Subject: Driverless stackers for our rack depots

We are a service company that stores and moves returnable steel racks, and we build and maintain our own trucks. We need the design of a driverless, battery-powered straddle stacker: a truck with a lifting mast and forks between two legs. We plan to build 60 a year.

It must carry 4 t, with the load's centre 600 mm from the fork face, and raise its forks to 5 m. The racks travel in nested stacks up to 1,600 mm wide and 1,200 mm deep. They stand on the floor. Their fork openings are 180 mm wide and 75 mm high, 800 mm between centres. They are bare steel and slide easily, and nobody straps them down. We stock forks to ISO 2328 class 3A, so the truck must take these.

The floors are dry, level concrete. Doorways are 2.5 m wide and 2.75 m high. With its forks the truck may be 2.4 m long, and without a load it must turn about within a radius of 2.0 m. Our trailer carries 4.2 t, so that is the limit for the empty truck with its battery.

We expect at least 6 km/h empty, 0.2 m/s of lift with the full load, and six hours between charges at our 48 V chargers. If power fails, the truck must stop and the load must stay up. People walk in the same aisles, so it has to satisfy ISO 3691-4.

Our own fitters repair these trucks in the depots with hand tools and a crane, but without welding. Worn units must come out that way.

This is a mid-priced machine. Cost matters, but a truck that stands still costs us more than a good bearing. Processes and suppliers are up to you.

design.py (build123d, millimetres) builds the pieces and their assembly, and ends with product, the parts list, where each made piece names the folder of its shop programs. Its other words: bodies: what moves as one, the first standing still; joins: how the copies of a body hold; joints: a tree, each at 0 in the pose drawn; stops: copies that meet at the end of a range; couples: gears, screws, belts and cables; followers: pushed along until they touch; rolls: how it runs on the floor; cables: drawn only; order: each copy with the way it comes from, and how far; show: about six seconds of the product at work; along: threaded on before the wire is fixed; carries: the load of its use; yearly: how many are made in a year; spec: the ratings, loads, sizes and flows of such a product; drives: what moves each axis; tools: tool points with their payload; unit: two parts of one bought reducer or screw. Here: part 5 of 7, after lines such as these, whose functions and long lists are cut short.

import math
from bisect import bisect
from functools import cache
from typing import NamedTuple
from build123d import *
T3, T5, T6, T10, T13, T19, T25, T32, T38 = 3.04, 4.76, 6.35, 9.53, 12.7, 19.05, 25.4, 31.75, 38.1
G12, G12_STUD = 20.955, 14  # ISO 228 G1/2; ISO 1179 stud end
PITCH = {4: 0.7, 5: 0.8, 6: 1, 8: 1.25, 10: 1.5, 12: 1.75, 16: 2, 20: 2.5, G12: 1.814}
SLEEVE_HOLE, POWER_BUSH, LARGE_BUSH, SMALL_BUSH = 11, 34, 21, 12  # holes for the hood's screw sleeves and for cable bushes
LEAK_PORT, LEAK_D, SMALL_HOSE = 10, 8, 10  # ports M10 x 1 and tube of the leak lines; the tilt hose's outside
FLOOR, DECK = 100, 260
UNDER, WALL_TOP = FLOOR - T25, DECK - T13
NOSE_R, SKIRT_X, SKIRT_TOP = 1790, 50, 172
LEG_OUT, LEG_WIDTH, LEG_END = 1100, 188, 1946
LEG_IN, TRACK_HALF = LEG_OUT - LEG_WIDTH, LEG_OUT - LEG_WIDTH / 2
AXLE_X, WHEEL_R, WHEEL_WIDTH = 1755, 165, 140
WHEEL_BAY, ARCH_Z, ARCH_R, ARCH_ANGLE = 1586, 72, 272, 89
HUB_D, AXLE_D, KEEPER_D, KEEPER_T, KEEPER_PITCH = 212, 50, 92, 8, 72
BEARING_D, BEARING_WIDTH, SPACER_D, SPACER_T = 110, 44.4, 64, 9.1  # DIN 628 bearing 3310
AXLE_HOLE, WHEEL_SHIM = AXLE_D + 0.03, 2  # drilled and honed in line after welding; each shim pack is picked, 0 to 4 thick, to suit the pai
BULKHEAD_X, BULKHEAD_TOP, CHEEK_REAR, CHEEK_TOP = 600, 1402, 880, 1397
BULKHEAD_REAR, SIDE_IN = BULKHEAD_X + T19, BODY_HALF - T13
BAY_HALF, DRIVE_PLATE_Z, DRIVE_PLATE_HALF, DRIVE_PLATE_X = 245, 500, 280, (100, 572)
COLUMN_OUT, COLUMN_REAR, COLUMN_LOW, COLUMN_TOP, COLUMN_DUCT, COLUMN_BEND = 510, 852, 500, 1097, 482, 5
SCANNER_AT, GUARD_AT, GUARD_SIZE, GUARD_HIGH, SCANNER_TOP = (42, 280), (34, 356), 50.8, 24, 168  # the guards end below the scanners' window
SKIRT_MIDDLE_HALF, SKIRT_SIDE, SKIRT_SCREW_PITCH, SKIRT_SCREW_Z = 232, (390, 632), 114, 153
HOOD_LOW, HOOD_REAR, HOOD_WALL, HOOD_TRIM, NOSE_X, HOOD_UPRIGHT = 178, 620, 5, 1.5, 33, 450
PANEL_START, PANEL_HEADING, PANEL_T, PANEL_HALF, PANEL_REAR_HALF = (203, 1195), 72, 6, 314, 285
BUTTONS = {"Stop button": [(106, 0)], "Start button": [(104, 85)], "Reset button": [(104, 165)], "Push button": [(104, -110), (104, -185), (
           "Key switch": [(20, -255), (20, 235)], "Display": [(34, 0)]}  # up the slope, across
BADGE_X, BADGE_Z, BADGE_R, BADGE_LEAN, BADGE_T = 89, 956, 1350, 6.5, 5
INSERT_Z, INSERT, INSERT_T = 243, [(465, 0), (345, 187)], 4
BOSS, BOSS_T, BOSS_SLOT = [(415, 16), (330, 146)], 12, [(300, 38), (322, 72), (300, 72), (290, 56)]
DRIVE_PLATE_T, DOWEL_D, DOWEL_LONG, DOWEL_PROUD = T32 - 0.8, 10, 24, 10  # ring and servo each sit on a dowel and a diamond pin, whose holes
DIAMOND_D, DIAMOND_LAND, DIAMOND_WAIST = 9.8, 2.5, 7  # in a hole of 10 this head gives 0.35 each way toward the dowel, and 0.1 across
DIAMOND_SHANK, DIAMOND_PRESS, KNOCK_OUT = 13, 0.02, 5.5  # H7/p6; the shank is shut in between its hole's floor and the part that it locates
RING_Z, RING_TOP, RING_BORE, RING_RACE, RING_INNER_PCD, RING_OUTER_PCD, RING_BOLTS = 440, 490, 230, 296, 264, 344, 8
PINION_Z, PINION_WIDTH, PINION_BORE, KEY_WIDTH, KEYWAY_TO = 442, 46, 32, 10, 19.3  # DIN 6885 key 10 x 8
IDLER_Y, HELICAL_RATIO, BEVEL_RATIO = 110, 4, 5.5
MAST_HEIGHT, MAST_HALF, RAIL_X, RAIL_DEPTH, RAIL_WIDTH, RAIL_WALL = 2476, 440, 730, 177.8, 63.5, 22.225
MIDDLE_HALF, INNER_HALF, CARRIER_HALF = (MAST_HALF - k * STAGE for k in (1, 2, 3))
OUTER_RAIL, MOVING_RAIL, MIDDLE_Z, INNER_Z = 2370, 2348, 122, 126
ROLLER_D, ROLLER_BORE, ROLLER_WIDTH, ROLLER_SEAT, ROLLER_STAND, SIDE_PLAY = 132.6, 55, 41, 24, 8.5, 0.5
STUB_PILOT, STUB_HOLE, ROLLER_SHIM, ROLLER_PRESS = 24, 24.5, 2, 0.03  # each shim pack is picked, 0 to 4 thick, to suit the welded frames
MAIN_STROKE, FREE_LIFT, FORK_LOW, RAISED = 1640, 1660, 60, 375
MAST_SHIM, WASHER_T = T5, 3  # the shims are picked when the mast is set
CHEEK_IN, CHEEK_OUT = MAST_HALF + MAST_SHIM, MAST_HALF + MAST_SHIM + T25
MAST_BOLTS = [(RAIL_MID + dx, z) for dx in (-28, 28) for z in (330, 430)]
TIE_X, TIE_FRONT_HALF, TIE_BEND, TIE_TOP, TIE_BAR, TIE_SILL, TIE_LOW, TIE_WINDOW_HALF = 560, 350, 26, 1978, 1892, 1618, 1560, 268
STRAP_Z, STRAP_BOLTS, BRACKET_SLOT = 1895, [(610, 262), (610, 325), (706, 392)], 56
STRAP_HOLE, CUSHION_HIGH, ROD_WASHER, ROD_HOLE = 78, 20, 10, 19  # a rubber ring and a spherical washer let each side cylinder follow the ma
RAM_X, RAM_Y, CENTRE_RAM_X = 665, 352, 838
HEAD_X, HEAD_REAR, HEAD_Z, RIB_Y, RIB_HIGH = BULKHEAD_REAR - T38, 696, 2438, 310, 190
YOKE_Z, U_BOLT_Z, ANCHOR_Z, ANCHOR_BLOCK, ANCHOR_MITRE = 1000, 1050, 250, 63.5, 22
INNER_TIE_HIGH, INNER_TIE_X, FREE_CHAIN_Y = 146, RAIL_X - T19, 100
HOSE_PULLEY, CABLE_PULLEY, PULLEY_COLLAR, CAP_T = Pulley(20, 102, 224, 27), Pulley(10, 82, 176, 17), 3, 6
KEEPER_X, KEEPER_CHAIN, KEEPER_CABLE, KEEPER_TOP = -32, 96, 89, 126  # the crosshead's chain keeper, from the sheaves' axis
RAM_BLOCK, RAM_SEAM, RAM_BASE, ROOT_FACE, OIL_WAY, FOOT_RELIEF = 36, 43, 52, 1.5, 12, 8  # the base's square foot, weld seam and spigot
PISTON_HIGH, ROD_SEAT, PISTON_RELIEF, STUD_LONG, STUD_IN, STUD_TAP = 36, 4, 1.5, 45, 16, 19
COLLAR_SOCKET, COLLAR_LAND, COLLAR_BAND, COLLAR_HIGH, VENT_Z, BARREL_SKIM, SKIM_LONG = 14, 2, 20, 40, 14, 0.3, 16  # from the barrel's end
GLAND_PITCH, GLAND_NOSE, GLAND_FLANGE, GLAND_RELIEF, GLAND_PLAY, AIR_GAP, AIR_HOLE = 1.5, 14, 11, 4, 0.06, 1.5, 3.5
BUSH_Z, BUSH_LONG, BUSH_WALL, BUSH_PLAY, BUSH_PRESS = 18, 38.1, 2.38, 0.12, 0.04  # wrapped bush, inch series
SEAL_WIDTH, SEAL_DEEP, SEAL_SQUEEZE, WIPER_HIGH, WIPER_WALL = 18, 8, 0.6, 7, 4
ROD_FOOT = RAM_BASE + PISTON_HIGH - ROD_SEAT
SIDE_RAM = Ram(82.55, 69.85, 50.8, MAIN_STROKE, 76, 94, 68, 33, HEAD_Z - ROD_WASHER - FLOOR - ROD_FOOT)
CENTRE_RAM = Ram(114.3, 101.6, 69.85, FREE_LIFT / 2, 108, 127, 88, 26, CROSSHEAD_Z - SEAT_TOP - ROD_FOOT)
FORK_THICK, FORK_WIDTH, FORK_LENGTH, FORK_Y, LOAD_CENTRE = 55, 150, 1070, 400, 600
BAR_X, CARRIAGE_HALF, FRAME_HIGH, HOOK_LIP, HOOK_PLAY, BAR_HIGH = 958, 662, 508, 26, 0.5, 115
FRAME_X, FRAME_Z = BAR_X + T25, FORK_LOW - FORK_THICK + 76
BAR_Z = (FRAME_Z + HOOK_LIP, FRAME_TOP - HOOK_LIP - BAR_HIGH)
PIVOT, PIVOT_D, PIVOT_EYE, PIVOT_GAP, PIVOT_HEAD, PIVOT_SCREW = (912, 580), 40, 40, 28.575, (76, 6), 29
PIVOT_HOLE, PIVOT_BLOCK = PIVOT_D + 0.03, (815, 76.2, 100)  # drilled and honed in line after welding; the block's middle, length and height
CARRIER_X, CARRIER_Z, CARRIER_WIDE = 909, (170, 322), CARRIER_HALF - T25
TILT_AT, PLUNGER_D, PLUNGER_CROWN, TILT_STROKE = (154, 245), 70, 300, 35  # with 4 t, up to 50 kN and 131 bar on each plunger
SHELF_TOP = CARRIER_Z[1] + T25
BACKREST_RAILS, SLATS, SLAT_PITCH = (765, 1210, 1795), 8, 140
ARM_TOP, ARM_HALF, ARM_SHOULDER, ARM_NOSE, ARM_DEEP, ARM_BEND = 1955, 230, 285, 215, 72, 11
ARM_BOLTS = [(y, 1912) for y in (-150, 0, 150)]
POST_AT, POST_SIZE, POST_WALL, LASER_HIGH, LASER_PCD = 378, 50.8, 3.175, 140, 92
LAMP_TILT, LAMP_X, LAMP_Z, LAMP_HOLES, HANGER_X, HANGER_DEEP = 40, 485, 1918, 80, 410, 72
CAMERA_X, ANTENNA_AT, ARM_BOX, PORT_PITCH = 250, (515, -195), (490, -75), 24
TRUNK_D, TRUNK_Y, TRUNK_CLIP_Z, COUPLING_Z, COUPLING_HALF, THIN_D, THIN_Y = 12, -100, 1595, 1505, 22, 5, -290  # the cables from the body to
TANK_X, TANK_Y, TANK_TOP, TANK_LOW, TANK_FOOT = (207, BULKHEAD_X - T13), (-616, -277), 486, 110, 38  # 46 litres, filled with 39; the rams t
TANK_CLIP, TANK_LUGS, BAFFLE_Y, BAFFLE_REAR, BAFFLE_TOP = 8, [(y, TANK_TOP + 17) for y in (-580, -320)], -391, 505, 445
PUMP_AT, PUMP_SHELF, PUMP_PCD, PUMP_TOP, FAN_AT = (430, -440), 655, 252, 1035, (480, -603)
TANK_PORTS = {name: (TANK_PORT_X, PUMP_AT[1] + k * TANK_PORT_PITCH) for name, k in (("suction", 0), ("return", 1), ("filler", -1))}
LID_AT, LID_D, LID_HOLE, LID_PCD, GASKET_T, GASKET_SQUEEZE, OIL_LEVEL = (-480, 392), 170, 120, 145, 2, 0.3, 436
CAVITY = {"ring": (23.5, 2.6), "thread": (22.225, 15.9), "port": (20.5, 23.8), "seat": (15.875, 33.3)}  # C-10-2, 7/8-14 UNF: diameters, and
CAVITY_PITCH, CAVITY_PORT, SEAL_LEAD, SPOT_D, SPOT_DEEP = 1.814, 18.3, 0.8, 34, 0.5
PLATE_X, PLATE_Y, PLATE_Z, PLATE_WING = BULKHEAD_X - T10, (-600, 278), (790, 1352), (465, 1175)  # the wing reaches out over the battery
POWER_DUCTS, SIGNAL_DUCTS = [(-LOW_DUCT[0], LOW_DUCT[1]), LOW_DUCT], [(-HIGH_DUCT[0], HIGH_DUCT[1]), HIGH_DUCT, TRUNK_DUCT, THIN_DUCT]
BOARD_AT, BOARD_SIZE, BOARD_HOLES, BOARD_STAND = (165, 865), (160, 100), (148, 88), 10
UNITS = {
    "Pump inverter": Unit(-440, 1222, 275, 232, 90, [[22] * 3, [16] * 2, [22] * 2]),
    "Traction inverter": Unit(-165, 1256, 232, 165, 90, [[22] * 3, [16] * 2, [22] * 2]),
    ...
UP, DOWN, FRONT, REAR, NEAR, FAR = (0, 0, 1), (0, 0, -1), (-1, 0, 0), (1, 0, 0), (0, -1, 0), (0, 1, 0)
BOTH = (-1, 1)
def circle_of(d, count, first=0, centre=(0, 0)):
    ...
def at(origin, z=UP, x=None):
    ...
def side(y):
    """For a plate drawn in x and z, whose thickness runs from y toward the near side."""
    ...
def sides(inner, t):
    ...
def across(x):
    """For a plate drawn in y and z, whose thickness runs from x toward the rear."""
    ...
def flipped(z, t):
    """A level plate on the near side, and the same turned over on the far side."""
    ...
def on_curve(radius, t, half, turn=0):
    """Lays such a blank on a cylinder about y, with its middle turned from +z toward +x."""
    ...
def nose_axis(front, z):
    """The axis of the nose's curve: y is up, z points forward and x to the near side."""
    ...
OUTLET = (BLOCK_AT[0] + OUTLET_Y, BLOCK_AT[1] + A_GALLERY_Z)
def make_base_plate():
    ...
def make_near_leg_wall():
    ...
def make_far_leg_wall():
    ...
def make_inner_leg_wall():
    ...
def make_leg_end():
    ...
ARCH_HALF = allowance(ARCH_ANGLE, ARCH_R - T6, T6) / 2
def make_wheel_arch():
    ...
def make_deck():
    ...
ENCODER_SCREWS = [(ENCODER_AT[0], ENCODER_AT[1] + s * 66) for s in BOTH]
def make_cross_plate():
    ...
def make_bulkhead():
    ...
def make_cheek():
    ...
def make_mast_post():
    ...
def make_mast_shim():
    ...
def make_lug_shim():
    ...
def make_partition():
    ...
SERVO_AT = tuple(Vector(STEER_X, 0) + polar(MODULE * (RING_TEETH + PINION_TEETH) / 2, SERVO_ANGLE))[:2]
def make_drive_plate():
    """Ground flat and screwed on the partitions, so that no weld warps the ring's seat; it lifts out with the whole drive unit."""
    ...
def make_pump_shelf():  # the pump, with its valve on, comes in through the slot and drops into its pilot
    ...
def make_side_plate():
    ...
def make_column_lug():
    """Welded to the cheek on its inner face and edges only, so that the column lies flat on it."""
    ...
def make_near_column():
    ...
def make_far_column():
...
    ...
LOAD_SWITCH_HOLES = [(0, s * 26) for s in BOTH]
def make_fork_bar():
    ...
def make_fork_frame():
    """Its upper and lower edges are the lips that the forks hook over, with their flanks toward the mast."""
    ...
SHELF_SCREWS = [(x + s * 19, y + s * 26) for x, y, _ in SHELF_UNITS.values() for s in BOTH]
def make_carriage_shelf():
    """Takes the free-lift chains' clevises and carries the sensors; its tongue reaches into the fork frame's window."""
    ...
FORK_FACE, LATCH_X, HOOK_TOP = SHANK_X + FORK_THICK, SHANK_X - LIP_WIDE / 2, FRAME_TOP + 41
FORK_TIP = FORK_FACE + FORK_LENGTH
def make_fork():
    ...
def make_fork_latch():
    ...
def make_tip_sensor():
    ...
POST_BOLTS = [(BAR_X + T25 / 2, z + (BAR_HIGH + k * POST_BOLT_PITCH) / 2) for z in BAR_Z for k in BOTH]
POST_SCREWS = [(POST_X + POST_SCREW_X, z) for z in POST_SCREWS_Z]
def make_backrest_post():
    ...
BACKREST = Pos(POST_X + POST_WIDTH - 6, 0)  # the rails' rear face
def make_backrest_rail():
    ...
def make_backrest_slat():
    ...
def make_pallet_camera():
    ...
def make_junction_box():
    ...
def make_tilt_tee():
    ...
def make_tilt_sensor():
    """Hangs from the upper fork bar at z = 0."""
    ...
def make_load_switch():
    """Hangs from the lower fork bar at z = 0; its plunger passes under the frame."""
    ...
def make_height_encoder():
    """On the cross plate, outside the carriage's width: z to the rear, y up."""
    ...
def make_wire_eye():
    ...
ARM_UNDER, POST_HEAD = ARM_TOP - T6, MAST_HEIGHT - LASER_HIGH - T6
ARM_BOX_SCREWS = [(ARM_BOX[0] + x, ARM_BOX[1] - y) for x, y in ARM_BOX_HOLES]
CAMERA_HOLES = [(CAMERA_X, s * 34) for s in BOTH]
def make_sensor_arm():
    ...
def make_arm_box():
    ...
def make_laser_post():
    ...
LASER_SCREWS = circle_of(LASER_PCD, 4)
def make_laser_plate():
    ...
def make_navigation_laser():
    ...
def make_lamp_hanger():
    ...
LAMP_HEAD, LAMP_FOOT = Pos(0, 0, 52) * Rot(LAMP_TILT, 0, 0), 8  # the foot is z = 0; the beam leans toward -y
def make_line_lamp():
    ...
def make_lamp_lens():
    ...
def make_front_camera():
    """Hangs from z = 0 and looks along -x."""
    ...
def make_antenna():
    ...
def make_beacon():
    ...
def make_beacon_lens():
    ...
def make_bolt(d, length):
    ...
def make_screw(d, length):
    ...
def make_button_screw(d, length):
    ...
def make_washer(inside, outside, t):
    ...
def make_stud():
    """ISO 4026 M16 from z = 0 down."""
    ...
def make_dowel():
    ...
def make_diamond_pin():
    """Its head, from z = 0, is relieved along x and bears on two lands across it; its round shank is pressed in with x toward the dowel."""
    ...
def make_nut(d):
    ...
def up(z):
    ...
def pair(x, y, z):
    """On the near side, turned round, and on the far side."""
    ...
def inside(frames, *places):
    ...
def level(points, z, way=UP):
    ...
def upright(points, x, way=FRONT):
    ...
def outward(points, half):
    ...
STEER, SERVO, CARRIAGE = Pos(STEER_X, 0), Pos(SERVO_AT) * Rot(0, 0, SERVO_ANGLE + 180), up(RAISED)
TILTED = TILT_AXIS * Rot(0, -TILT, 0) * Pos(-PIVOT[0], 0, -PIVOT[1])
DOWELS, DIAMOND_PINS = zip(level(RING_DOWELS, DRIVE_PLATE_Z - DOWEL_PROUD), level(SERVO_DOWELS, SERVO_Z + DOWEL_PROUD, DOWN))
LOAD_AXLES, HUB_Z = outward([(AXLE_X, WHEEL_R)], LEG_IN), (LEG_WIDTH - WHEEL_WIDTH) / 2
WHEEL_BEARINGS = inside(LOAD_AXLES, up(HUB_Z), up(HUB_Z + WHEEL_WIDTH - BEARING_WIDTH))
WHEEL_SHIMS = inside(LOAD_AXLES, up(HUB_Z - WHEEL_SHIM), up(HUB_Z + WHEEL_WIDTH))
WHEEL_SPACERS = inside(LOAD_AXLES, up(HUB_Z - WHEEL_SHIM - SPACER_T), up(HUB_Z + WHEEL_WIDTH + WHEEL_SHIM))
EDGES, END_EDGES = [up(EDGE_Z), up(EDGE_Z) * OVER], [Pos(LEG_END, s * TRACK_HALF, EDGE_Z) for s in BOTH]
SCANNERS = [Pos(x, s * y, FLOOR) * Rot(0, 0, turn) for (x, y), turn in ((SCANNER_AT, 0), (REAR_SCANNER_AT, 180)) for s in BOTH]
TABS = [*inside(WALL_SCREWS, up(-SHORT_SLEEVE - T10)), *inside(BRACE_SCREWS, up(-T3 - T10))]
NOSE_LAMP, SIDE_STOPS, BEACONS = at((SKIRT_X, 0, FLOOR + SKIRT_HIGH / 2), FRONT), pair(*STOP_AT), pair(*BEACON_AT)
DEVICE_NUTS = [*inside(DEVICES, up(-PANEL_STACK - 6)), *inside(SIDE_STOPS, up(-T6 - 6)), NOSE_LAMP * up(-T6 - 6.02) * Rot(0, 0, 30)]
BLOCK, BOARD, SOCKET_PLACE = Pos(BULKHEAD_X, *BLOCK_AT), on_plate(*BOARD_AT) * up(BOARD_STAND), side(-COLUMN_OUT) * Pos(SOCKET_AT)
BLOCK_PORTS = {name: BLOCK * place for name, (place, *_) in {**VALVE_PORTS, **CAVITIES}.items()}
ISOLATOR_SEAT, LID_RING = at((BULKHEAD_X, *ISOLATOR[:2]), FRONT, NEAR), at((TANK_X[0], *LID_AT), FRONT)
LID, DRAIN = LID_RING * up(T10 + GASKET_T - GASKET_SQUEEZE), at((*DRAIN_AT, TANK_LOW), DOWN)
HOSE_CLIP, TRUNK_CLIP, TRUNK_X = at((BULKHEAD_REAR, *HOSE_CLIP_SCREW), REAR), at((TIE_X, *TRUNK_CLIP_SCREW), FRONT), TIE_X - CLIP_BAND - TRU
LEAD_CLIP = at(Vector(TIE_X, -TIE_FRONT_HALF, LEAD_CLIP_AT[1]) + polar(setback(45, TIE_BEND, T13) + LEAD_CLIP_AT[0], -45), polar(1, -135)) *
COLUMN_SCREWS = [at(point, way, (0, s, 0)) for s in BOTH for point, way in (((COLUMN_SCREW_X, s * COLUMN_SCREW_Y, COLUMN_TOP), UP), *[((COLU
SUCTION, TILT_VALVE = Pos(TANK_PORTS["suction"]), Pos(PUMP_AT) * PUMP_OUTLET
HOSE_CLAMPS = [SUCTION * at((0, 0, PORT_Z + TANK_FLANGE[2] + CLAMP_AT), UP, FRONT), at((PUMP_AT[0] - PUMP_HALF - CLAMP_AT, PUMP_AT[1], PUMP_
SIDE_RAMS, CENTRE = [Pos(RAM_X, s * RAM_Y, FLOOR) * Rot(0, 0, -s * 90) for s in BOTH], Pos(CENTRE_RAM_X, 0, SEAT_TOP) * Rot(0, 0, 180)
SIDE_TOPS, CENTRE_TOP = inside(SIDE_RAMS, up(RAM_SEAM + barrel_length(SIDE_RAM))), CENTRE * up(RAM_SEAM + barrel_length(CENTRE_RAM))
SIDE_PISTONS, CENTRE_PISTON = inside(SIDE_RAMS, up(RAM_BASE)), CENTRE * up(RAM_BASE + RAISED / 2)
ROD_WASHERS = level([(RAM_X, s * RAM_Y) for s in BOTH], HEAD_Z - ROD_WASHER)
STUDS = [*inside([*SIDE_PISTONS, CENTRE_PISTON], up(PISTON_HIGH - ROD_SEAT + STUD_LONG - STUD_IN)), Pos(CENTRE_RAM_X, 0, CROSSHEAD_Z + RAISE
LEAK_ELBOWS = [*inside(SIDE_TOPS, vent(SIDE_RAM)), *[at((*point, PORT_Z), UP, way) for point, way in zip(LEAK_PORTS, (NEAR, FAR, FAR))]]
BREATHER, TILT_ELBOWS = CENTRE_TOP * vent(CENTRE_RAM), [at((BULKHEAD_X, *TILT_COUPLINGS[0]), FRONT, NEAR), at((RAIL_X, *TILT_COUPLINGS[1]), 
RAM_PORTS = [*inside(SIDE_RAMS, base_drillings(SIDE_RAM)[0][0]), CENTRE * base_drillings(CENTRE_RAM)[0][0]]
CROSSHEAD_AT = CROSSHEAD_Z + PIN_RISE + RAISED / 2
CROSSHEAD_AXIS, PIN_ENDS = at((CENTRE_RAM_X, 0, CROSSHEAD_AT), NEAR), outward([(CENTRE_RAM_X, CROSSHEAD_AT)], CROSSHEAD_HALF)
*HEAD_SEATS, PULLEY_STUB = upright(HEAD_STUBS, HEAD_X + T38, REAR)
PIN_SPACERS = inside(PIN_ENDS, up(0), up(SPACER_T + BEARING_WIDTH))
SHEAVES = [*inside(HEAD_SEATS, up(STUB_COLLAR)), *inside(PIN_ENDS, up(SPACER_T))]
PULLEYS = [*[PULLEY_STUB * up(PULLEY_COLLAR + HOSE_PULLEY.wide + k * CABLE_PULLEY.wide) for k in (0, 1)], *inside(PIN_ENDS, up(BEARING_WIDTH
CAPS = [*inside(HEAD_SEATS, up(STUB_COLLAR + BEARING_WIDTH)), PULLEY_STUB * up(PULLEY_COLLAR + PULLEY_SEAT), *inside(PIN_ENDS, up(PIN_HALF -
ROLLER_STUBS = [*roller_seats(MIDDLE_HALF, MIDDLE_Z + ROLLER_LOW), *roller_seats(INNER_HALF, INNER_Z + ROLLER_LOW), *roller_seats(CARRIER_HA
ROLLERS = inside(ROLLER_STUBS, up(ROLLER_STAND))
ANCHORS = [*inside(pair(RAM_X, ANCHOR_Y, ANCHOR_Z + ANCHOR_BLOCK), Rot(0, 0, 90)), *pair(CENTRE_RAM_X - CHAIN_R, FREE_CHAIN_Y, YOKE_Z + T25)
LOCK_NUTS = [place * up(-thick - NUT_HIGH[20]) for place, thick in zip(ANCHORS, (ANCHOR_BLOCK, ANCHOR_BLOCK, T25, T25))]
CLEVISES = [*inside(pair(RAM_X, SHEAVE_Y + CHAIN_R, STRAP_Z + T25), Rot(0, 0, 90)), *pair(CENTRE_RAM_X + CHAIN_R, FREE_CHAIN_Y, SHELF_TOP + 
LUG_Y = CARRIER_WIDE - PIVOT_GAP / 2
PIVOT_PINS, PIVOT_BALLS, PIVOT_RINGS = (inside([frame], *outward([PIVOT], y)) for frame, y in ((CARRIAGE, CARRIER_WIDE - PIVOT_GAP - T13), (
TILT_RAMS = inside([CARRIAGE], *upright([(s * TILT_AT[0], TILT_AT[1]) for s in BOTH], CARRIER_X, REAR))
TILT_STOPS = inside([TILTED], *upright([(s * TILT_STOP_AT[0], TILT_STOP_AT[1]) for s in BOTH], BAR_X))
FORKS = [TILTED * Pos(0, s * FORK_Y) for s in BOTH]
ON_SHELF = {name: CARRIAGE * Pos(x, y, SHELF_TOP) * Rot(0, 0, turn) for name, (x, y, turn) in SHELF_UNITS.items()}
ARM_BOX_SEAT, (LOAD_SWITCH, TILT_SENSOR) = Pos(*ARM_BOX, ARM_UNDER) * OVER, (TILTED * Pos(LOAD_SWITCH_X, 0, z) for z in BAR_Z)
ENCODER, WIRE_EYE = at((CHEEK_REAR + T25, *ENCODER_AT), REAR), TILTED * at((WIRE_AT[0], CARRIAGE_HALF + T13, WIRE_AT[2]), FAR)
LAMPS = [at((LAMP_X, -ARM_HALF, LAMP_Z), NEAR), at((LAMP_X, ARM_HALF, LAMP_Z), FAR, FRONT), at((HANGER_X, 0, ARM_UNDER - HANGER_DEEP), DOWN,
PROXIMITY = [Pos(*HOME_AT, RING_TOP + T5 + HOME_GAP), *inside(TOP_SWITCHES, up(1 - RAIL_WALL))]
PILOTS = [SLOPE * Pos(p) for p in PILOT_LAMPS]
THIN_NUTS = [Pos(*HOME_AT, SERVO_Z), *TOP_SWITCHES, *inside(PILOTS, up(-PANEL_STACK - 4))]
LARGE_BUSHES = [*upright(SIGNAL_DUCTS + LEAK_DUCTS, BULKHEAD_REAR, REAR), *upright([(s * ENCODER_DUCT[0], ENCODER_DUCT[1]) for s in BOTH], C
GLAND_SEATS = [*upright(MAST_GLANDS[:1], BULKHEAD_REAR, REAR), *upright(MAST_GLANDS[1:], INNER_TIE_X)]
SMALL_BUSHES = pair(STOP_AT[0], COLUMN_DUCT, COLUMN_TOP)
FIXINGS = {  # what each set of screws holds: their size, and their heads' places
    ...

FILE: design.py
    "pivot pins": ("Screw M8x16", inside(PIVOT_PINS, at((-PIVOT_SCREW, 0, -PIVOT_HEAD[1]), DOWN))),
    "anchor blocks": ("Screw M16x45", upright(ANCHOR_BOLTS, RAIL_X, REAR)),
    "backrest": ("Bolt M12x35", inside([TILTED], *outward(POST_BOLTS, CARRIAGE_HALF + T13))),
    "posts": ("Button screw M6x10", inside([TILTED], *outward(POST_SCREWS, CARRIAGE_HALF + T13))),
    "load switch": ("Screw M5x16", inside([LOAD_SWITCH], *level(LOAD_SWITCH_HOLES, -5, DOWN))),
    "tilt sensor": ("Screw M5x16", inside([TILT_SENSOR], *level(LOAD_SWITCH_HOLES, -5, DOWN))),
    "shelf units": ("Screw M5x16", level(SHELF_SCREWS, SHELF_TOP + RAISED + 5)),
    "encoder": ("Screw M6x16", upright(ENCODER_SCREWS, CHEEK_REAR + T25 + 5, REAR)),
    "arm": ("Bolt M10x20", upright(ARM_BOLTS, TIE_X - T6)),
    "laser": ("Screw M6x16", inside([Pos(POST_AT, 0)], *level(LASER_SCREWS, POST_HEAD, DOWN))),
    "lamps": ("Screw M6x14", inside(LAMPS, *level([(s * LAMP_HOLES / 2, 0) for s in BOTH], -T6, DOWN))),
    "camera": ("Screw M6x10", level(CAMERA_HOLES, ARM_UNDER - 4, DOWN)),
    "arm box": ("Screw M5x10", level(ARM_BOX_SCREWS, ARM_UNDER - 5, DOWN)),
    "beacons": ("Screw M5x16", inside(BEACONS, *level(BEACON_HOLES, -T6, DOWN))),
}
STANDARDS = {"Bolt": ("ISO4017", make_bolt), "Screw": ("ISO4762", make_screw), "Button screw": ("ISO7380", make_button_screw)}


def copies(piece, places):
    return [place * piece for place in places]


def fixings(size):
    kind, thread = size.rsplit(" M", 1)
    return copies(STANDARDS[kind][1](*map(int, thread.split("x"))), [place for name, places in FIXINGS.values() if name == size for place in places])


def on_slope(name):
    return [SLOPE * Pos(p) for p in BUTTONS[name]]


def mounted(name):
    return on_plate(UNITS[name].y, UNITS[name].z)


if __name__ == "__main__":
    assembly = Compound(children=[
        up(UNDER) * make_base_plate(),  # Base plate
        across(BULKHEAD_X) * make_bulkhead(),  # Bulkhead
        *copies(make_partition(), sides(BAY_HALF, T25)),  # Partition
        up(DRIVE_PLATE_Z) * make_drive_plate(),  # Drive plate
        *copies(make_dowel(), DOWELS),  # Dowel
        *copies(make_diamond_pin(), DIAMOND_PINS),  # Diamond pin
        up(PUMP_SHELF) * make_pump_shelf(),  # Pump shelf
        *copies(make_side_plate(), sides(SIDE_IN, T13)),  # Side plate
        *copies(make_cheek(), sides(CHEEK_IN, T25)),  # Cheek
        *copies(make_cross_plate(), [at((CHEEK_REAR + T25, 0, 0), FRONT), across(CHEEK_REAR)]),  # Cross plate
        *copies(make_mast_post(), sides(MAST_HALF - MAST_SHIM - T19, T19)),  # Mast post
        *copies(make_mast_shim(), sides(MAST_HALF, MAST_SHIM)),  # Mast shim
        *copies(make_lug_shim(), sides(MAST_HALF - MAST_SHIM, MAST_SHIM)),  # Lug shim
        *copies(make_washer(21, 37, WASHER_T), outward(MAST_BOLTS, CHEEK_OUT)),  # Mast washer
        side(T13 - LEG_OUT) * make_near_leg_wall(),  # Near leg wall
        side(LEG_OUT) * make_far_leg_wall(),  # Far leg wall
        *copies(make_inner_leg_wall(), sides(LEG_IN, T13)),  # Inner leg wall
        *copies(make_leg_end(), [across(LEG_END - T13) * Pos(s * TRACK_HALF, 0) for s in BOTH]),  # Leg end
        *copies(make_deck(), flipped(WALL_TOP, T13)),  # Deck
        *copies(make_wheel_arch(), [Pos(AXLE_X, y, ARCH_Z) * on_curve(ARCH_R - T6, T6, ARCH_HALF) for y in (-LEG_OUT, LEG_IN)]),  # Wheel arch
        side(T5 - COLUMN_OUT) * make_near_column(),  # Near column
        side(COLUMN_OUT) * make_far_column(),  # Far column
        *copies(make_column_lug(), inside(COLUMN_SCREWS, up(-T5 - T10))),  # Column lug
        nose_axis(SKIRT_X, FLOOR) * on_curve(SKIRT_R, T6, SKIRT_MIDDLE_HALF - 10) * make_middle_skirt(),  # Middle skirt
        *copies(make_side_skirt(), SKIRT_SEATS),  # Side skirt
        *copies(make_scanner_guard(), pair(*GUARD_AT, FLOOR)),  # Scanner guard
        *copies(make_tab(), TABS),  # Tab
        *copies(make_top_tab(), inside(TOP_SCREWS, up(-LONG_SLEEVE - T10))),  # Top tab
        *copies(make_stop_shelf(), inside(SIDE_STOPS, up(-T6))),  # Stop shelf
        brace_top(-1) * up(-T3) * make_near_brace_cover(),  # Near brace cover
        brace_top(1) * up(-T3) * make_far_brace_cover(),  # Far brace cover
        *copies(make_safety_edge(), EDGES),  # Safety edge
        *copies(make_edge_rail(), EDGES),  # Edge rail
        *copies(make_end_edge(), END_EDGES),  # End edge
        *copies(make_end_rail(), END_EDGES),  # End rail

        *copies(make_axle(), LOAD_AXLES),  # Axle
        *copies(make_hub(), inside(LOAD_AXLES, up(HUB_Z))),  # Hub
        *copies(make_load_tyre(), inside(LOAD_AXLES, up(HUB_Z))),  # Load tyre
        *copies(make_inner_ring(), WHEEL_BEARINGS + SHEAVES),  # Inner ring

        *copies(make_outer_ring(), WHEEL_BEARINGS + SHEAVES),  # Outer ring
        *copies(make_spacer_tube(), inside(LOAD_AXLES, up(HUB_Z + BEARING_WIDTH))),  # Spacer tube
        *copies(make_spacer(), WHEEL_SPACERS + PIN_SPACERS),  # Spacer
        *copies(make_washer(AXLE_D, 62, WHEEL_SHIM), WHEEL_SHIMS),  # Wheel shim

        Pos() * make_hood(),  # Hood
        SLOPE * up(-PANEL_T) * make_control_panel(),  # Control panel
        BADGE_PLANE.offset(-BADGE_R).location * on_curve(BADGE_SEAT, BADGE_T, BADGE_HALF) * make_badge(),  # Badge
        nose_axis(NOSE_X, INSERT_Z) * on_curve(INSERT_SEAT, INSERT_T, INSERT_HALF) * make_insert(),  # Insert
        nose_axis(NOSE_X, INSERT_Z) * on_curve(BOSS_SEAT, BOSS_T, BOSS_HALF) * make_insert_boss(),  # Insert boss
        *copies(make_stop_button(), on_slope("Stop button")),  # Stop button
        *copies(make_push_button(), on_slope("Start button")),  # Start button
        *copies(make_push_button(), on_slope("Reset button")),  # Reset button
        *copies(make_push_button(), on_slope("Push button")),  # Push button
        *copies(make_key_switch(), on_slope("Key switch")),  # Key switch
        *copies(make_display(), on_slope("Display")),  # Display
        *copies(make_pilot_lamp(), PILOTS),  # Pilot lamp
        *copies(make_side_stop(), SIDE_STOPS),  # Side stop
        NOSE_LAMP * make_push_button(),  # Nose lamp
        *copies(make_device_nut(), DEVICE_NUTS),  # Device nut
        *copies(make_screw_sleeve(SHORT_SLEEVE), WALL_SCREWS),  # Short sleeve
        *copies(make_screw_sleeve(LONG_SLEEVE), TOP_SCREWS),  # Long sleeve
        *copies(make_cable_bush(LARGE_BUSH, T19), LARGE_BUSHES),  # Large bush
        *copies(make_cable_bush(SMALL_BUSH, T5 + 1), SMALL_BUSHES),  # Small bush
        *copies(make_cable_bush(POWER_BUSH, T19), upright(POWER_DUCTS, BULKHEAD_X)),  # Power bush
        HOSE_CLIP * make_clip(HOSE_PULLEY.line),  # Hose clip
        TRUNK_CLIP * make_clip(TRUNK_D),  # Cable clip
        LEAD_CLIP * make_clip(THIN_D),  # Lead clip
        Pos(TRUNK_X, TRUNK_Y, COUPLING_Z) * make_cable_coupling(),  # Cable coupling

        STEER * make_gearbox_case(),  # Gearbox case
        STEER * make_gearbox_input(),  # Gearbox input
        STEER * Pos(0, IDLER_Y) * make_gearbox_idler(),  # Gearbox idler
        STEER * AXLE * make_gearbox_output(),  # Gearbox output
        STEER * AXLE * make_drive_rim(),  # Drive rim
        STEER * AXLE * make_drive_tyre(),  # Drive tyre
        STEER * make_slewing_inner(),  # Slewing ring
        STEER * make_slewing_gear(),  # Slewing gear
        STEER * up(RING_TOP) * make_home_cam(),  # Home cam
        STEER * make_traction_stator(),  # Traction stator
        STEER * make_traction_rotor(),  # Traction rotor
        STEER * make_brake_body(),  # Brake body
        STEER * make_brake_disc(),  # Brake disc
        STEER * make_motor_encoder(),  # Motor encoder
        Pos(SERVO_AT) * make_steering_servo(),  # Steering servo
        SERVO * make_servo_rotor(),  # Servo rotor
        SERVO * make_servo_shaft(),  # Servo shaft
        SERVO * up(PINION_Z) * make_steering_pinion(),  # Steering pinion
        *copies(make_proximity_switch(), PROXIMITY),  # Proximity switch
        *copies(make_thin_nut(), THIN_NUTS),  # Thin nut

        Pos() * make_battery(),  # Battery
        up(TANK_TOP - T3) * make_tank_cover(),  # Tank cover
        up(TANK_LOW) * make_tank_shell(),  # Tank shell
        *copies(make_tank_side(), [side(TANK_Y[0] + T3), side(TANK_Y[1])]),  # Tank side
        up(TANK_TOP) * make_tank_boss(),  # Tank boss
        up(TANK_TOP) * make_leak_boss(),  # Leak boss
        side(BAFFLE_Y) * make_baffle(),  # Baffle
        *copies(make_tank_lug(), upright(TANK_LUGS, BULKHEAD_X - T13, REAR)),  # Tank lug
        LID_RING * make_lid_ring(),  # Lid ring
        LID * up(-GASKET_T) * make_lid_gasket(),  # Lid gasket
        LID * make_cleaning_lid(),  # Cleaning lid
        LID * Pos(0, OIL_LEVEL - LID_AT[1], T10) * make_sight_glass(),  # Sight glass
        DRAIN * make_drain_boss(),  # Drain boss
        DRAIN * up(T10) * make_drain_plug(),  # Drain plug
        SUCTION * up(PORT_Z) * make_suction_pipe(),  # Suction pipe
        SUCTION * make_suction_hose(),  # Suction hose
        *copies(make_hose_clamp(), HOSE_CLAMPS),  # Hose clamp
        Pos(*TANK_PORTS["return"], PORT_Z) * make_return_filter(),  # Return filter
        Pos(*TANK_PORTS["filler"], PORT_Z) * make_filler(),  # Filler
        Pos(PUMP_AT) * make_pump_motor(),  # Pump motor
        Pos(PUMP_AT) * make_gear_pump(),  # Gear pump
        TILT_VALVE * make_tilt_valve(),  # Tilt valve
        *copies(make_tilt_coupling(), TILT_ELBOWS),  # Tilt coupling
        *copies(make_leak_elbow(), LEAK_ELBOWS),  # Leak elbow
        BREATHER * make_breather(),  # Breather
        BLOCK * make_valve_block(),  # Valve block
        *copies(make_hose_fitting(), [BLOCK_PORTS["tank"], BLOCK_PORTS["pump"]]),  # Hose fitting
        *copies(make_hose_fitting(), RAM_PORTS),  # Burst valve
        BLOCK_PORTS["gauge"] * make_pressure_sensor(),  # Pressure sensor
        BLOCK_PORTS["outlet"] * make_outlet_stud(),  # Outlet stud
        BLOCK_PORTS["outlet"] * up(STUD_END) * make_outlet_tee(),  # Outlet tee
        Pos(RAM_X, OUTLET[0], FLOOR) * make_floor_tee(),  # Floor tee
        BLOCK_PORTS["Relief valve"] * make_relief_valve(),  # Relief valve
        BLOCK_PORTS["Check valve"] * make_check_valve(),  # Check valve
        BLOCK_PORTS["Lowering valve"] * make_lowering_valve(),  # Lowering valve
        BLOCK_PORTS["Flow regulator"] * make_flow_regulator(),  # Flow regulator
        Pos(*FAN_AT, PUMP_Z) * make_fan(),  # Fan
        across(PLATE_X) * make_controller_plate(),  # Controller plate
        mounted("Pump inverter") * make_pump_inverter(),  # Pump inverter
        mounted("Traction inverter") * make_traction_inverter(),  # Traction inverter
        mounted("Steering drive") * make_steering_drive(),  # Steering drive
        mounted("Main contactor") * make_main_contactor(),  # Main contactor
        mounted("Main fuse") * make_main_fuse(),  # Main fuse
        mounted("Branch fuses") * make_branch_fuses(),  # Branch fuses
        mounted("Control fuses") * make_control_fuses(),  # Control fuses
        mounted("Converter") * make_converter(),  # Converter
        mounted("Safety controller") * make_safety_controller(),  # Safety controller
        mounted("Computer") * make_computer(),  # Computer
        mounted("Radio switch") * make_radio_switch(),  # Radio switch
        mounted("Precharge unit") * make_precharge_unit(),  # Precharge unit
        mounted("Valve amplifier") * make_valve_amplifier(),  # Valve amplifier
        mounted("Hood socket") * make_hood_socket(),  # Hood socket
        ISOLATOR_SEAT * make_battery_isolator(),  # Battery isolator
        BOARD * make_relay_board(),  # Relay board
        *copies(make_board_spacer(), inside([BOARD], *level(BOARD_CORNERS, -BOARD_STAND))),  # Board spacer
        SOCKET_PLACE * make_charging_socket(),  # Charging socket
        *copies(make_safety_scanner(), SCANNERS),  # Safety scanner

        *copies(make_outer_rail(), rails(MAST_HALF, FLOOR)),  # Outer rail
        across(TIE_X) * make_outer_tie(),  # Outer tie
        *copies(make_ram_bracket(), flipped(STRAP_Z + T25, T25) + flipped(STRAP_Z + 2 * T25, T25)),  # Ram bracket
        *copies(make_ram_strap(), flipped(STRAP_Z, T25)),  # Ram strap
        *copies(make_ram_cushion(), inside(SIDE_RAMS, up(STRAP_Z - FLOOR))),  # Ram cushion
        *copies(make_mast_lug(), sides(MAST_HALF, T19)),  # Mast lug
        *copies(make_beacon_shelf(), inside(BEACONS, up(-T6))),  # Beacon shelf
        *copies(make_moving_rail(), rails(MIDDLE_HALF, MIDDLE_Z) + rails(INNER_HALF, INNER_Z)),  # Moving rail
        up(MIDDLE_Z - T19) * make_middle_sole(),  # Middle sole
        up(HEAD_Z) * make_head_plate(),  # Head plate
        across(HEAD_X) * make_sheave_plate(),  # Sheave plate
        *copies(make_head_rib(), sides(RIB_Y, T13)),  # Head rib
        up(INNER_Z) * make_inner_sole(),  # Inner sole
        up(INNER_Z + T25) * make_ram_seat(),  # Ram seat
        across(INNER_TIE_X) * make_bottom_tie(),  # Bottom tie
        *copies(make_inner_tie(), [across(INNER_TIE_X) * Pos(0, z) for z in (INNER_TIE_Z, INNER_Z + MOVING_RAIL - INNER_TIE_HIGH)]),  # Inner tie
        up(YOKE_Z) * make_yoke(),  # Yoke
        at((CENTRE_RAM_X, 0, U_BOLT_Z), REAR) * make_u_bolt(),  # U bolt
        *copies(make_nut(10), upright([(s * U_BOLT_R, U_BOLT_Z) for s in BOTH], INNER_TIE_X)),  # Nut M10
        *copies(make_anchor_block(), [at((INNER_TIE_X, s * ANCHOR_Y, ANCHOR_Z + ANCHOR_BLOCK / 2), FRONT, (0, s, 0)) for s in BOTH]),  # Anchor block
        *copies(make_chain_anchor(), ANCHORS),  # Chain anchor
        *copies(make_nut(20), ANCHORS + LOCK_NUTS),  # Anchor nut
        *copies(make_chain_clevis(), CLEVISES),  # Chain clevis
        *copies(make_roller_stub(), ROLLER_STUBS),  # Roller stub
        *copies(make_washer(56, 70, ROLLER_SHIM), inside(ROLLER_STUBS, up(ROLLER_STAND - ROLLER_SHIM))),  # Roller shim
        *copies(make_roller_hub(), ROLLERS),  # Roller hub
        *copies(make_mast_roller(), ROLLERS),  # Mast roller
        *copies(make_sheave_stub(), HEAD_SEATS),  # Sheave stub
        PULLEY_STUB * make_pulley_stub(),  # Pulley stub
        *copies(make_sheave(), SHEAVES),  # Sheave
        *copies(make_circlip(), inside(SHEAVES, up(BEARING_WIDTH))),  # Circlip
        *copies(make_mast_gland(), GLAND_SEATS),  # Mast gland
        *copies(make_pulley(), PULLEYS),  # Pulley
        PULLEY_STUB * up(PULLEY_COLLAR) * make_hose_pulley(),  # Hose pulley
        *copies(make_end_cap(), CAPS),  # End cap
        CROSSHEAD_AXIS * make_crosshead(),  # Crosshead
        CROSSHEAD_AXIS * make_crosshead_pin(),  # Crosshead pin
        across(CENTRE_RAM_X + KEEPER_X) * Pos(0, CROSSHEAD_AT) * make_chain_keeper(),  # Chain keeper
        *copies(make_side_base(), SIDE_RAMS),  # Side base
        *copies(make_side_barrel(), inside(SIDE_RAMS, up(RAM_SEAM))),  # Side barrel
        *copies(make_side_collar(), SIDE_TOPS),  # Side collar
        *copies(make_side_gland(), SIDE_TOPS),  # Side gland
        *copies(make_side_bush(), inside(SIDE_TOPS, up(BUSH_Z))),  # Side bush
        *copies(make_side_wiper(), inside(SIDE_TOPS, up(COLLAR_HIGH + SIDE_RAM.head - WIPER_HIGH))),  # Side wiper
        *copies(make_side_piston(), SIDE_PISTONS),  # Side piston
        *copies(make_side_seal(), SIDE_PISTONS),  # Side seal
        *copies(make_side_rod(), inside(SIDE_RAMS, up(ROD_FOOT))),  # Side rod
        CENTRE * make_centre_base(),  # Centre base
        CENTRE * up(RAM_SEAM) * make_centre_barrel(),  # Centre barrel
        CENTRE_TOP * make_centre_collar(),  # Centre collar
        CENTRE_TOP * make_centre_gland(),  # Centre gland
        CENTRE_TOP * up(BUSH_Z) * make_centre_bush(),  # Centre bush
        CENTRE_TOP * up(COLLAR_HIGH + CENTRE_RAM.head - WIPER_HIGH) * make_centre_wiper(),  # Centre wiper
        CENTRE_PISTON * make_centre_piston(),  # Centre piston
        CENTRE_PISTON * make_centre_seal(),  # Centre seal
        CENTRE_PISTON * up(PISTON_HIGH - ROD_SEAT) * make_centre_rod(),  # Centre rod
        *copies(make_stud(), STUDS),  # Stud
        *copies(make_washer(17, 36, ROD_WASHER), ROD_WASHERS),  # Rod washer

        *copies(make_roller_plate(), inside([CARRIAGE], *sides(CARRIER_HALF - T25, T25))),  # Roller plate
        CARRIAGE * across(CARRIER_X) * make_carrier_plate(),  # Carrier plate
        CARRIAGE * up(SHELF_TOP - T25) * make_carriage_shelf(),  # Carriage shelf
        *copies(make_pivot_block(), [CARRIAGE * Pos(PIVOT_BLOCK[0], s * LUG_Y, PIVOT[1]) for s in BOTH]),  # Pivot block
        *copies(make_pivot_cheek(), inside([CARRIAGE], *sides(CARRIER_WIDE - PIVOT_GAP - T13, T13))),  # Pivot cheek
        *copies(make_pivot_pin(), PIVOT_PINS),  # Pivot pin
        *copies(make_pivot_ball(), PIVOT_BALLS),  # Pivot ball
        *copies(make_pivot_ring(), PIVOT_RINGS),  # Pivot ring
        *copies(make_tilt_cylinder(), TILT_RAMS),  # Tilt cylinder
        *copies(make_tilt_plunger(), inside(TILT_RAMS, up(PLUNGER_FOOT + PLUNGER_OUT))),  # Tilt plunger
        ON_SHELF["Tilt tee"] * make_tilt_tee(),  # Tilt tee
        TILTED * across(FRAME_X) * make_fork_frame(),  # Fork frame
        *copies(make_fork_bar(), [TILTED * across(BAR_X) * Pos(0, z) for z in BAR_Z]),  # Fork bar
        *copies(make_fork_upright(), inside([TILTED], at((FRAME_X, 0, 0), FRONT), across(BAR_X))),  # Fork upright
        *copies(make_pivot_lug(), inside([TILTED], *sides(LUG_Y - T25 / 2, T25))),  # Pivot lug
        *copies(make_tilt_pad(), [TILTED * across(BAR_X - T6) * Pos(s * TILT_AT[0], TILT_AT[1]) for s in BOTH]),  # Tilt pad
        *copies(make_tilt_stop(), TILT_STOPS),  # Tilt stop
        TILT_SENSOR * make_tilt_sensor(),  # Tilt sensor
        *copies(make_fork(), FORKS),  # Fork
        *copies(make_fork_latch(), inside(FORKS, Pos(LATCH_X, 0))),  # Fork latch

        *copies(make_tip_sensor(), inside(FORKS, Pos(FORK_TIP, -FORK_WIDTH / 2, FORK_LOW))),  # Tip sensor
        *copies(make_backrest_post(), inside([TILTED], *sides(CARRIAGE_HALF, T13))),  # Backrest post
        *copies(make_backrest_rail(), [TILTED * BACKREST * Pos(-T13 / 2, 0, z) * Rot(90, 0, 0) for z in BACKREST_RAILS]),  # Backrest rail
        *copies(make_backrest_slat(), [TILTED * BACKREST * Pos(-T13 - T6 / 2, (k - (SLATS - 1) / 2) * SLAT_PITCH) for k in range(SLATS)]),  # Backrest slat
        ON_SHELF["Pallet camera"] * make_pallet_camera(),  # Pallet camera
        ON_SHELF["Junction box"] * make_junction_box(),  # Junction box
        LOAD_SWITCH * make_load_switch(),  # Load switch
        ENCODER * make_height_encoder(),  # Height encoder
        WIRE_EYE * make_wire_eye(),  # Wire eye

        up(ARM_UNDER) * make_sensor_arm(),  # Sensor arm
        ARM_BOX_SEAT * make_arm_box(),  # Arm box
        Pos(POST_AT, 0, ARM_TOP) * make_laser_post(),  # Laser post
        Pos(POST_AT, 0, POST_HEAD) * make_laser_plate(),  # Laser plate
        Pos(POST_AT, 0, POST_HEAD + T6) * make_navigation_laser(),  # Navigation laser
        Pos(HANGER_X, 0, ARM_UNDER - HANGER_DEEP) * make_lamp_hanger(),  # Lamp hanger
        *copies(make_line_lamp(), LAMPS),  # Line lamp
        *copies(make_lamp_lens(), inside(LAMPS, LAMP_HEAD)),  # Lamp lens
        Pos(CAMERA_X, 0, ARM_UNDER) * make_front_camera(),  # Front camera
        Pos(*ANTENNA_AT, ARM_TOP) * make_antenna(),  # Antenna
        *copies(make_beacon(), BEACONS),  # Beacon
        *copies(make_beacon_lens(), BEACONS),  # Beacon lens

        *fixings("Bolt M10x20"),  # Bolt M10x20
        *fixings("Bolt M10x30"),  # Bolt M10x30
        *fixings("Bolt M12x25"),  # Bolt M12x25
        *fixings("Bolt M12x35"),  # Bolt M12x35
        *fixings("Bolt M12x40"),  # Bolt M12x40
        *fixings("Bolt M12x45"),  # Bolt M12x45
        *fixings("Bolt M12x70"),  # Bolt M12x70
        *fixings("Bolt M16x45"),  # Bolt M16x45
        *fixings("Bolt M16x60"),  # Bolt M16x60
        *fixings("Bolt M20x50"),  # Bolt M20x50
        *fixings("Bolt M20x55"),  # Bolt M20x55
        *fixings("Button screw M5x12"),  # Button screw M5x12
        *fixings("Button screw M6x10"),  # Button screw M6x10
        *fixings("Button screw M6x16"),  # Button screw M6x16
        *fixings("Button screw M8x12"),  # Button screw M8x12
        *fixings("Button screw M8x16"),  # Button screw M8x16
        *fixings("Button screw M8x20"),  # Button screw M8x20
        *fixings("Screw M4x20"),  # Screw M4x20
        *fixings("Screw M5x10"),  # Screw M5x10
        *fixings("Screw M5x16"),  # Screw M5x16
        *fixings("Screw M6x10"),  # Screw M6x10
        *fixings("Screw M6x14"),  # Screw M6x14
        *fixings("Screw M6x16"),  # Screw M6x16
        *fixings("Screw M6x20"),  # Screw M6x20
        *fixings("Screw M6x35"),  # Screw M6x35
        *fixings("Screw M8x16"),  # Screw M8x16
        *fixings("Screw M8x20"),  # Screw M8x20
        *fixings("Screw M8x30"),  # Screw M8x30
        *fixings("Screw M8x90"),  # Screw M8x90
        *fixings("Screw M12x35"),  # Screw M12x35
        *fixings("Screw M12x50"),  # Screw M12x50
        *fixings("Screw M12x55"),  # Screw M12x55
        *fixings("Screw M16x45"),  # Screw M16x45
    ])


# ================================================================ the product
def n(name, first=1, last=None):
    """Copies of a piece: the first so many, or from first to last."""
    return [f"{name}-{k}" for k in (range(first, last + 1) if last else range(1, first + 1))]


def one(*names, k=1):
    return [f"{name}-{k}" for name in names]


def twice(*names):
    return [copy for name in names for copy in n(name, 2)]


def fixed(use):
    size, places = FIXINGS[use]
    before = sum(len(FIXINGS[other][1]) for other in list(FIXINGS)[:list(FIXINGS).index(use)] if FIXINGS[other][0] == size)
    return n(size, before + 1, before + len(places))


def xyz(v):
    return [round(c, 3) + 0 for c in Vector(v)]


def spot(place, z=0, x=0, y=0):
    return xyz((place * Pos(x, y, z)).position)


def way_of(place, sign=1):
    return [round(sign * c, 5) + 0 for c in place.z_axis.direction]


def made(material, finish, *names, **words):
    return {name: {"folder": name.lower().replace(" ", "_"), "material": material, "finish": finish, **words} for name in names}


def bought(what, finish, material, grams, *threads):
    return {"bought": what, "finish": finish, "material": material, "grams": grams, **({"threads": [t for some in threads for t in some]} if threads else {})}


def thread(male, d, z0, z1, places=((0, 0),), pitch=None):
    return [{"male": male, "d": d, "pitch": pitch or PITCH[d], "from": [x, y, z0], "to": [x, y, z1]} for x, y in places]


S355, S235, ALLOY, IRON, ALUMINIUM = "structural steel S355", "mild steel S235", "alloy steel 42CrMo4", "cast iron", "aluminium 6061-T6"
BLUE_GREY, GREY, RED, DARK, BLACK, STEEL, ZINC = "#5d7183 paint", "#565e69 paint", "#e8282c plastic", "#3c4048 plastic", "black plastic", "steel", "zinc steel"
DEVICE, PIPE_STUD = thread(True, 22, 0, -DEVICE_THREAD, pitch=1.5), thread(True, G12, 0, -G12_STUD)
CARTRIDGE = thread(True, CAVITY["thread"][0], -CAVITY["ring"][1], -CARTRIDGE_THREAD, pitch=CAVITY_PITCH)
ROLLER = "sealed combined mast roller bearing 132.6 x 55 x 41 with side roller, 80 kN"
GEARBOX, MOTOR, STEERING = "upright helical bevel gearbox 22:1, 1900 N m", "AC traction motor 48 V 8 kW with spring-applied brake 24 V and two-channel safety encoder", "servo motor 48 V 1.5 kW with planetary reducer 40:1, brake, encoder and absolute safety encoder"
SLEWING, BEARING, WHEEL = "slewing bearing 408 x 230 x 60, gear module 4, 100 teeth, hardened", "double-row ball bearing 3310-2RS 50 x 110 x 44.4", "polyurethane drive wheel 343 x 130"
PUMP, LAMP, BEACON = "hydraulic pump unit: AC motor 48 V 15 kW with gear pump 25 cm3", "blue LED line lamp 24 V 8 W", "amber LED beacon with sounder 24 V 5 W"
PIVOT_BEARING = "maintenance-free spherical plain bearing ISO 12240-1 GE 40, 40 x 62 x 28"
TILT_RAM = f"single-acting hydraulic plunger cylinder {PLUNGER_D} x {TILT_STROKE}, 250 bar, with flange, end stops, crowned hard plunger, wiper and hose-burst valve"
LEAK_THREAD = thread(True, LEAK_PORT, 0, -LEAK_STUD, pitch=1)

PIECES = {
    **made(S355, BLUE_GREY, "Base plate", "Bulkhead", "Partition", "Drive plate", "Pump shelf", "Side plate", "Cheek", "Cross plate", "Mast post", "Inner leg wall", "Leg end", "Deck", "Tab", "Top tab", "Stop shelf",
           "Column lug"),
    **made(S235, BLUE_GREY, "Near leg wall", "Far leg wall", "Wheel arch", "Near column", "Far column", "Middle skirt", "Side skirt", "Scanner guard", "Near brace cover", "Far brace cover"),
    **made(S355, GREY, "Outer rail", "Outer tie", "Ram bracket", "Mast lug", "Beacon shelf", "Moving rail", "Middle sole", "Head plate", "Sheave plate", "Inner sole", "Ram seat", "Bottom tie", "Inner tie", "Yoke", "Crosshead",
           "Side base", "Side barrel", "Centre base", "Centre barrel", "Roller plate", "Fork bar", "Fork frame", "Carriage shelf", "Sensor arm", "Roller stub", "Sheave stub",
           "Pulley stub", "Head rib", "Ram strap", "Chain keeper", "Carrier plate", "Pivot block", "Pivot cheek", "Pivot lug", "Fork upright"),
    **made("wear steel 450 HB", "blackened steel", "Tilt pad"),
    **made(S355, GREY, "Side collar", threads=thread(False, SIDE_RAM.thread, COLLAR_BAND, COLLAR_HIGH, pitch=GLAND_PITCH)),
    **made(S355, GREY, "Centre collar", threads=thread(False, CENTRE_RAM.thread, COLLAR_BAND, COLLAR_HIGH, pitch=GLAND_PITCH)),
    **made(IRON, "blackened steel", "Side gland", threads=thread(True, SIDE_RAM.thread, COLLAR_BAND + 3, COLLAR_HIGH - GLAND_RELIEF, pitch=GLAND_PITCH)),
    **made(IRON, "blackened steel", "Centre gland", threads=thread(True, CENTRE_RAM.thread, COLLAR_BAND + 3, COLLAR_HIGH - GLAND_RELIEF, pitch=GLAND_PITCH)),
    **made(S235, GREY, "Backrest post", "Backrest rail", "Backrest slat", "Laser post", "Laser plate", "Lamp hanger"),
    **made(S235, ZINC, "Mast shim", "Lug shim", "Home cam"),
    **made(S235, "black paint", "Tank cover", "Tank shell", "Tank side", "Tank boss", "Lid ring", "Cleaning lid", "Drain boss", "Tank lug", "Leak boss"),
    **made(S235, STEEL, "Baffle"),
    **made(S355, ZINC, "Anchor block", "End cap", "Spacer", "Spacer tube"),
    **made(ALLOY, "blackened steel", "Axle", "Sheave", "Crosshead pin", "Pivot pin"),
    **made(IRON, "blackened steel", "Hub"),
    **made("steel C45", STEEL, "Side piston", "Centre piston"),
    **made("hardened shaft steel", "chrome", "Side rod", "Centre rod"),
    **made("case-hardening steel 16MnCr5", STEEL, "Steering pinion"),
    **made(ALUMINIUM, "aluminium", "Valve block", "Controller plate"),
    **made("acetal (POM)", BLACK, "Pulley", "Hose pulley"),
    **made("FR4", "green plastic", "Relay board"),
    **made("ABS", RED, "Hood"),
    **made("ABS", DARK, "Control panel", "Badge", "Insert"),
    **made("ABS", "#24262b plastic", "Insert boss"),
    **{size: {"bought": STANDARDS[size.rsplit(" ", 1)[0]][0] + " " + size.split()[-1], "finish": ZINC} for size, _ in FIXINGS.values()},  # class 8.8, and 10.9 from M16 up; set with thread locker
    "Anchor nut": {"bought": "ISO4032 M20"},
    "Stud": {"bought": f"ISO4026 M16x{STUD_LONG}", "finish": "blackened steel"},  # set with high-strength thread locker
    "Nut M10": {"bought": "ISO4032 M10"},
    "Dowel": {"bought": f"ISO2338 {DOWEL_D}x{DOWEL_LONG}"},
    "Diamond pin": bought(f"hardened small-head diamond locating pin, head {DIAMOND_D} x {DOWEL_PROUD}, press-fit shank {DIAMOND_SHANK} p6 x {DOWEL_LONG - DOWEL_PROUD}", STEEL, STEEL, 18),
    "U bolt": bought("U-bolt M10 for 114.3 pipe", ZINC, STEEL, 290, thread(True, 10, 40 - U_BOLT_LEG, -U_BOLT_LEG, [(s * U_BOLT_R, 0) for s in BOTH])),
    "Mast washer": {"bought": "ISO7089 M20"},
    "Safety edge": bought("rubber safety edge 40 x 24 with clip foot, made to length", "#46515d rubber", "rubber EPDM", 1800),
    "Edge rail": bought("carrier rail 22 x 5 for a safety edge, supplied bent and drilled", "aluminium", "aluminium", 670),
    "End edge": bought("rubber safety edge 40 x 24 x 152 with clip foot and end resistor", "#46515d rubber", "rubber EPDM", 120),
    "End rail": bought("carrier rail 22 x 5 x 152 for a safety edge", "aluminium", "aluminium", 43),
    "Load tyre": bought("tread 330 x 140, 93 Shore A, of polyurethane resin, cast and bonded on the hub by a wheel coater", "#c98562 rubber", "polyurethane rubber", 8000),
    "Wheel shim": bought("pack of shim rings DIN 988 50 x 62 x 2", STEEL, STEEL, 17),
    "Inner ring": bought(BEARING, STEEL, STEEL, 800),
    "Outer ring": bought(BEARING, STEEL, STEEL, 1000),
    "Stop button": bought("emergency stop button 22 mm, two break contacts, 24 V", "#d8202a plastic", "PA6", 60, DEVICE),
    "Side stop": bought("lit emergency stop button 22 mm, two break contacts, 24 V", "#a83028 plastic", "PC", 130, DEVICE),
    "Start button": bought("blue lit push button 22 mm 24 V", "#2a9fe0 plastic", "PA6", 40, DEVICE),
    "Reset button": bought("red push button 22 mm 24 V", "#b8404a plastic", "PA6", 40, DEVICE),
    "Push button": bought("push button 22 mm 24 V", "#b9bec4 plastic", "PA6", 40, DEVICE),
    "Key switch": bought("key switch 22 mm 24 V", BLACK, "PA6", 60, DEVICE),
    "Display": bought("CAN status display 200 x 54, 24 V 3 W", "#6b7078 plastic", "PC", 180, DEVICE),
    "Pilot lamp": bought("LED pilot lamp M12 x 1, 24 V", "#d5d9dd plastic", "PC", 8, thread(True, 12, 0, -DEVICE_THREAD, pitch=1)),
    "Short sleeve": bought("spacer sleeve 8.2 x 10, cut 5.5 long", ZINC, STEEL, 1.1),
    "Long sleeve": bought("spacer sleeve 8.2 x 10, cut 11.45 long", ZINC, STEEL, 2.3),
    "Large bush": bought("rubber cable bush (grommet) for a 21 mm hole", "black rubber", "rubber EPDM", 4),
    "Small bush": bought("rubber cable bush (grommet) for a 12 mm hole", "black rubber", "rubber EPDM", 1),
    "Power bush": bought("rubber cable bush (grommet) for a 34 mm hole", "black rubber", "rubber EPDM", 6),
    "Hose clip": bought("rubber-lined hose clamp DIN 3016, 20 x 15", ZINC, STEEL, 18),
    "Cable clip": bought("rubber-lined cable clamp DIN 3016, 12 x 15", ZINC, STEEL, 13),
    "Lead clip": bought("rubber-lined cable clamp DIN 3016, 5 x 15", ZINC, STEEL, 9),
    "Cable coupling": bought("in-line plug and socket for 12 mm cable", "nickel", "brass", 60),
    "Nose lamp": bought("LED status lamp 22 mm 24 V 1 W", "#9fd4f0 plastic", "PC", 30, DEVICE),
    "Device nut": bought("lock nut M22 x 1.5", BLACK, "PA6", 3, thread(False, 22, 0, 6, pitch=1.5)),
    "Gearbox case": bought(GEARBOX, "black paint", IRON, 52000, thread(False, 12, RING_Z, FLANGE_Z, FLANGE_SCREWS), thread(False, 8, RING_Z, RING_Z - 20, MOTOR_SCREWS)),
    "Gearbox input": bought(GEARBOX, STEEL, STEEL, 530),
    "Gearbox idler": bought(GEARBOX, STEEL, STEEL, 6000),
    "Gearbox output": bought(GEARBOX, STEEL, STEEL, 9000, thread(False, 12, 50, 73.9, WHEEL_BOLTS)),
    "Drive rim": bought(WHEEL, "black paint", IRON, 17000),
    "Drive tyre": bought(WHEEL, "#c98562 plastic", "polyurethane", 5400),
    "Slewing ring": bought(SLEWING, STEEL, STEEL, 11500, thread(False, 12, DRIVE_PLATE_Z, DRIVE_PLATE_Z - 28, circle_of(RING_INNER_PCD, RING_BOLTS, 22.5))),
    "Slewing gear": bought(SLEWING, STEEL, STEEL, 20500, thread(False, 5, RING_TOP, RING_TOP - 10, CAM_SCREWS)),
    "Traction stator": bought(MOTOR, "black paint", STEEL, 40000),
    "Traction rotor": bought(MOTOR, STEEL, STEEL, 19000),
    "Brake body": bought(MOTOR, ZINC, STEEL, 5600),
    "Brake disc": bought(MOTOR, STEEL, STEEL, 500),
    "Motor encoder": bought(MOTOR, "aluminium", "aluminium", 200),
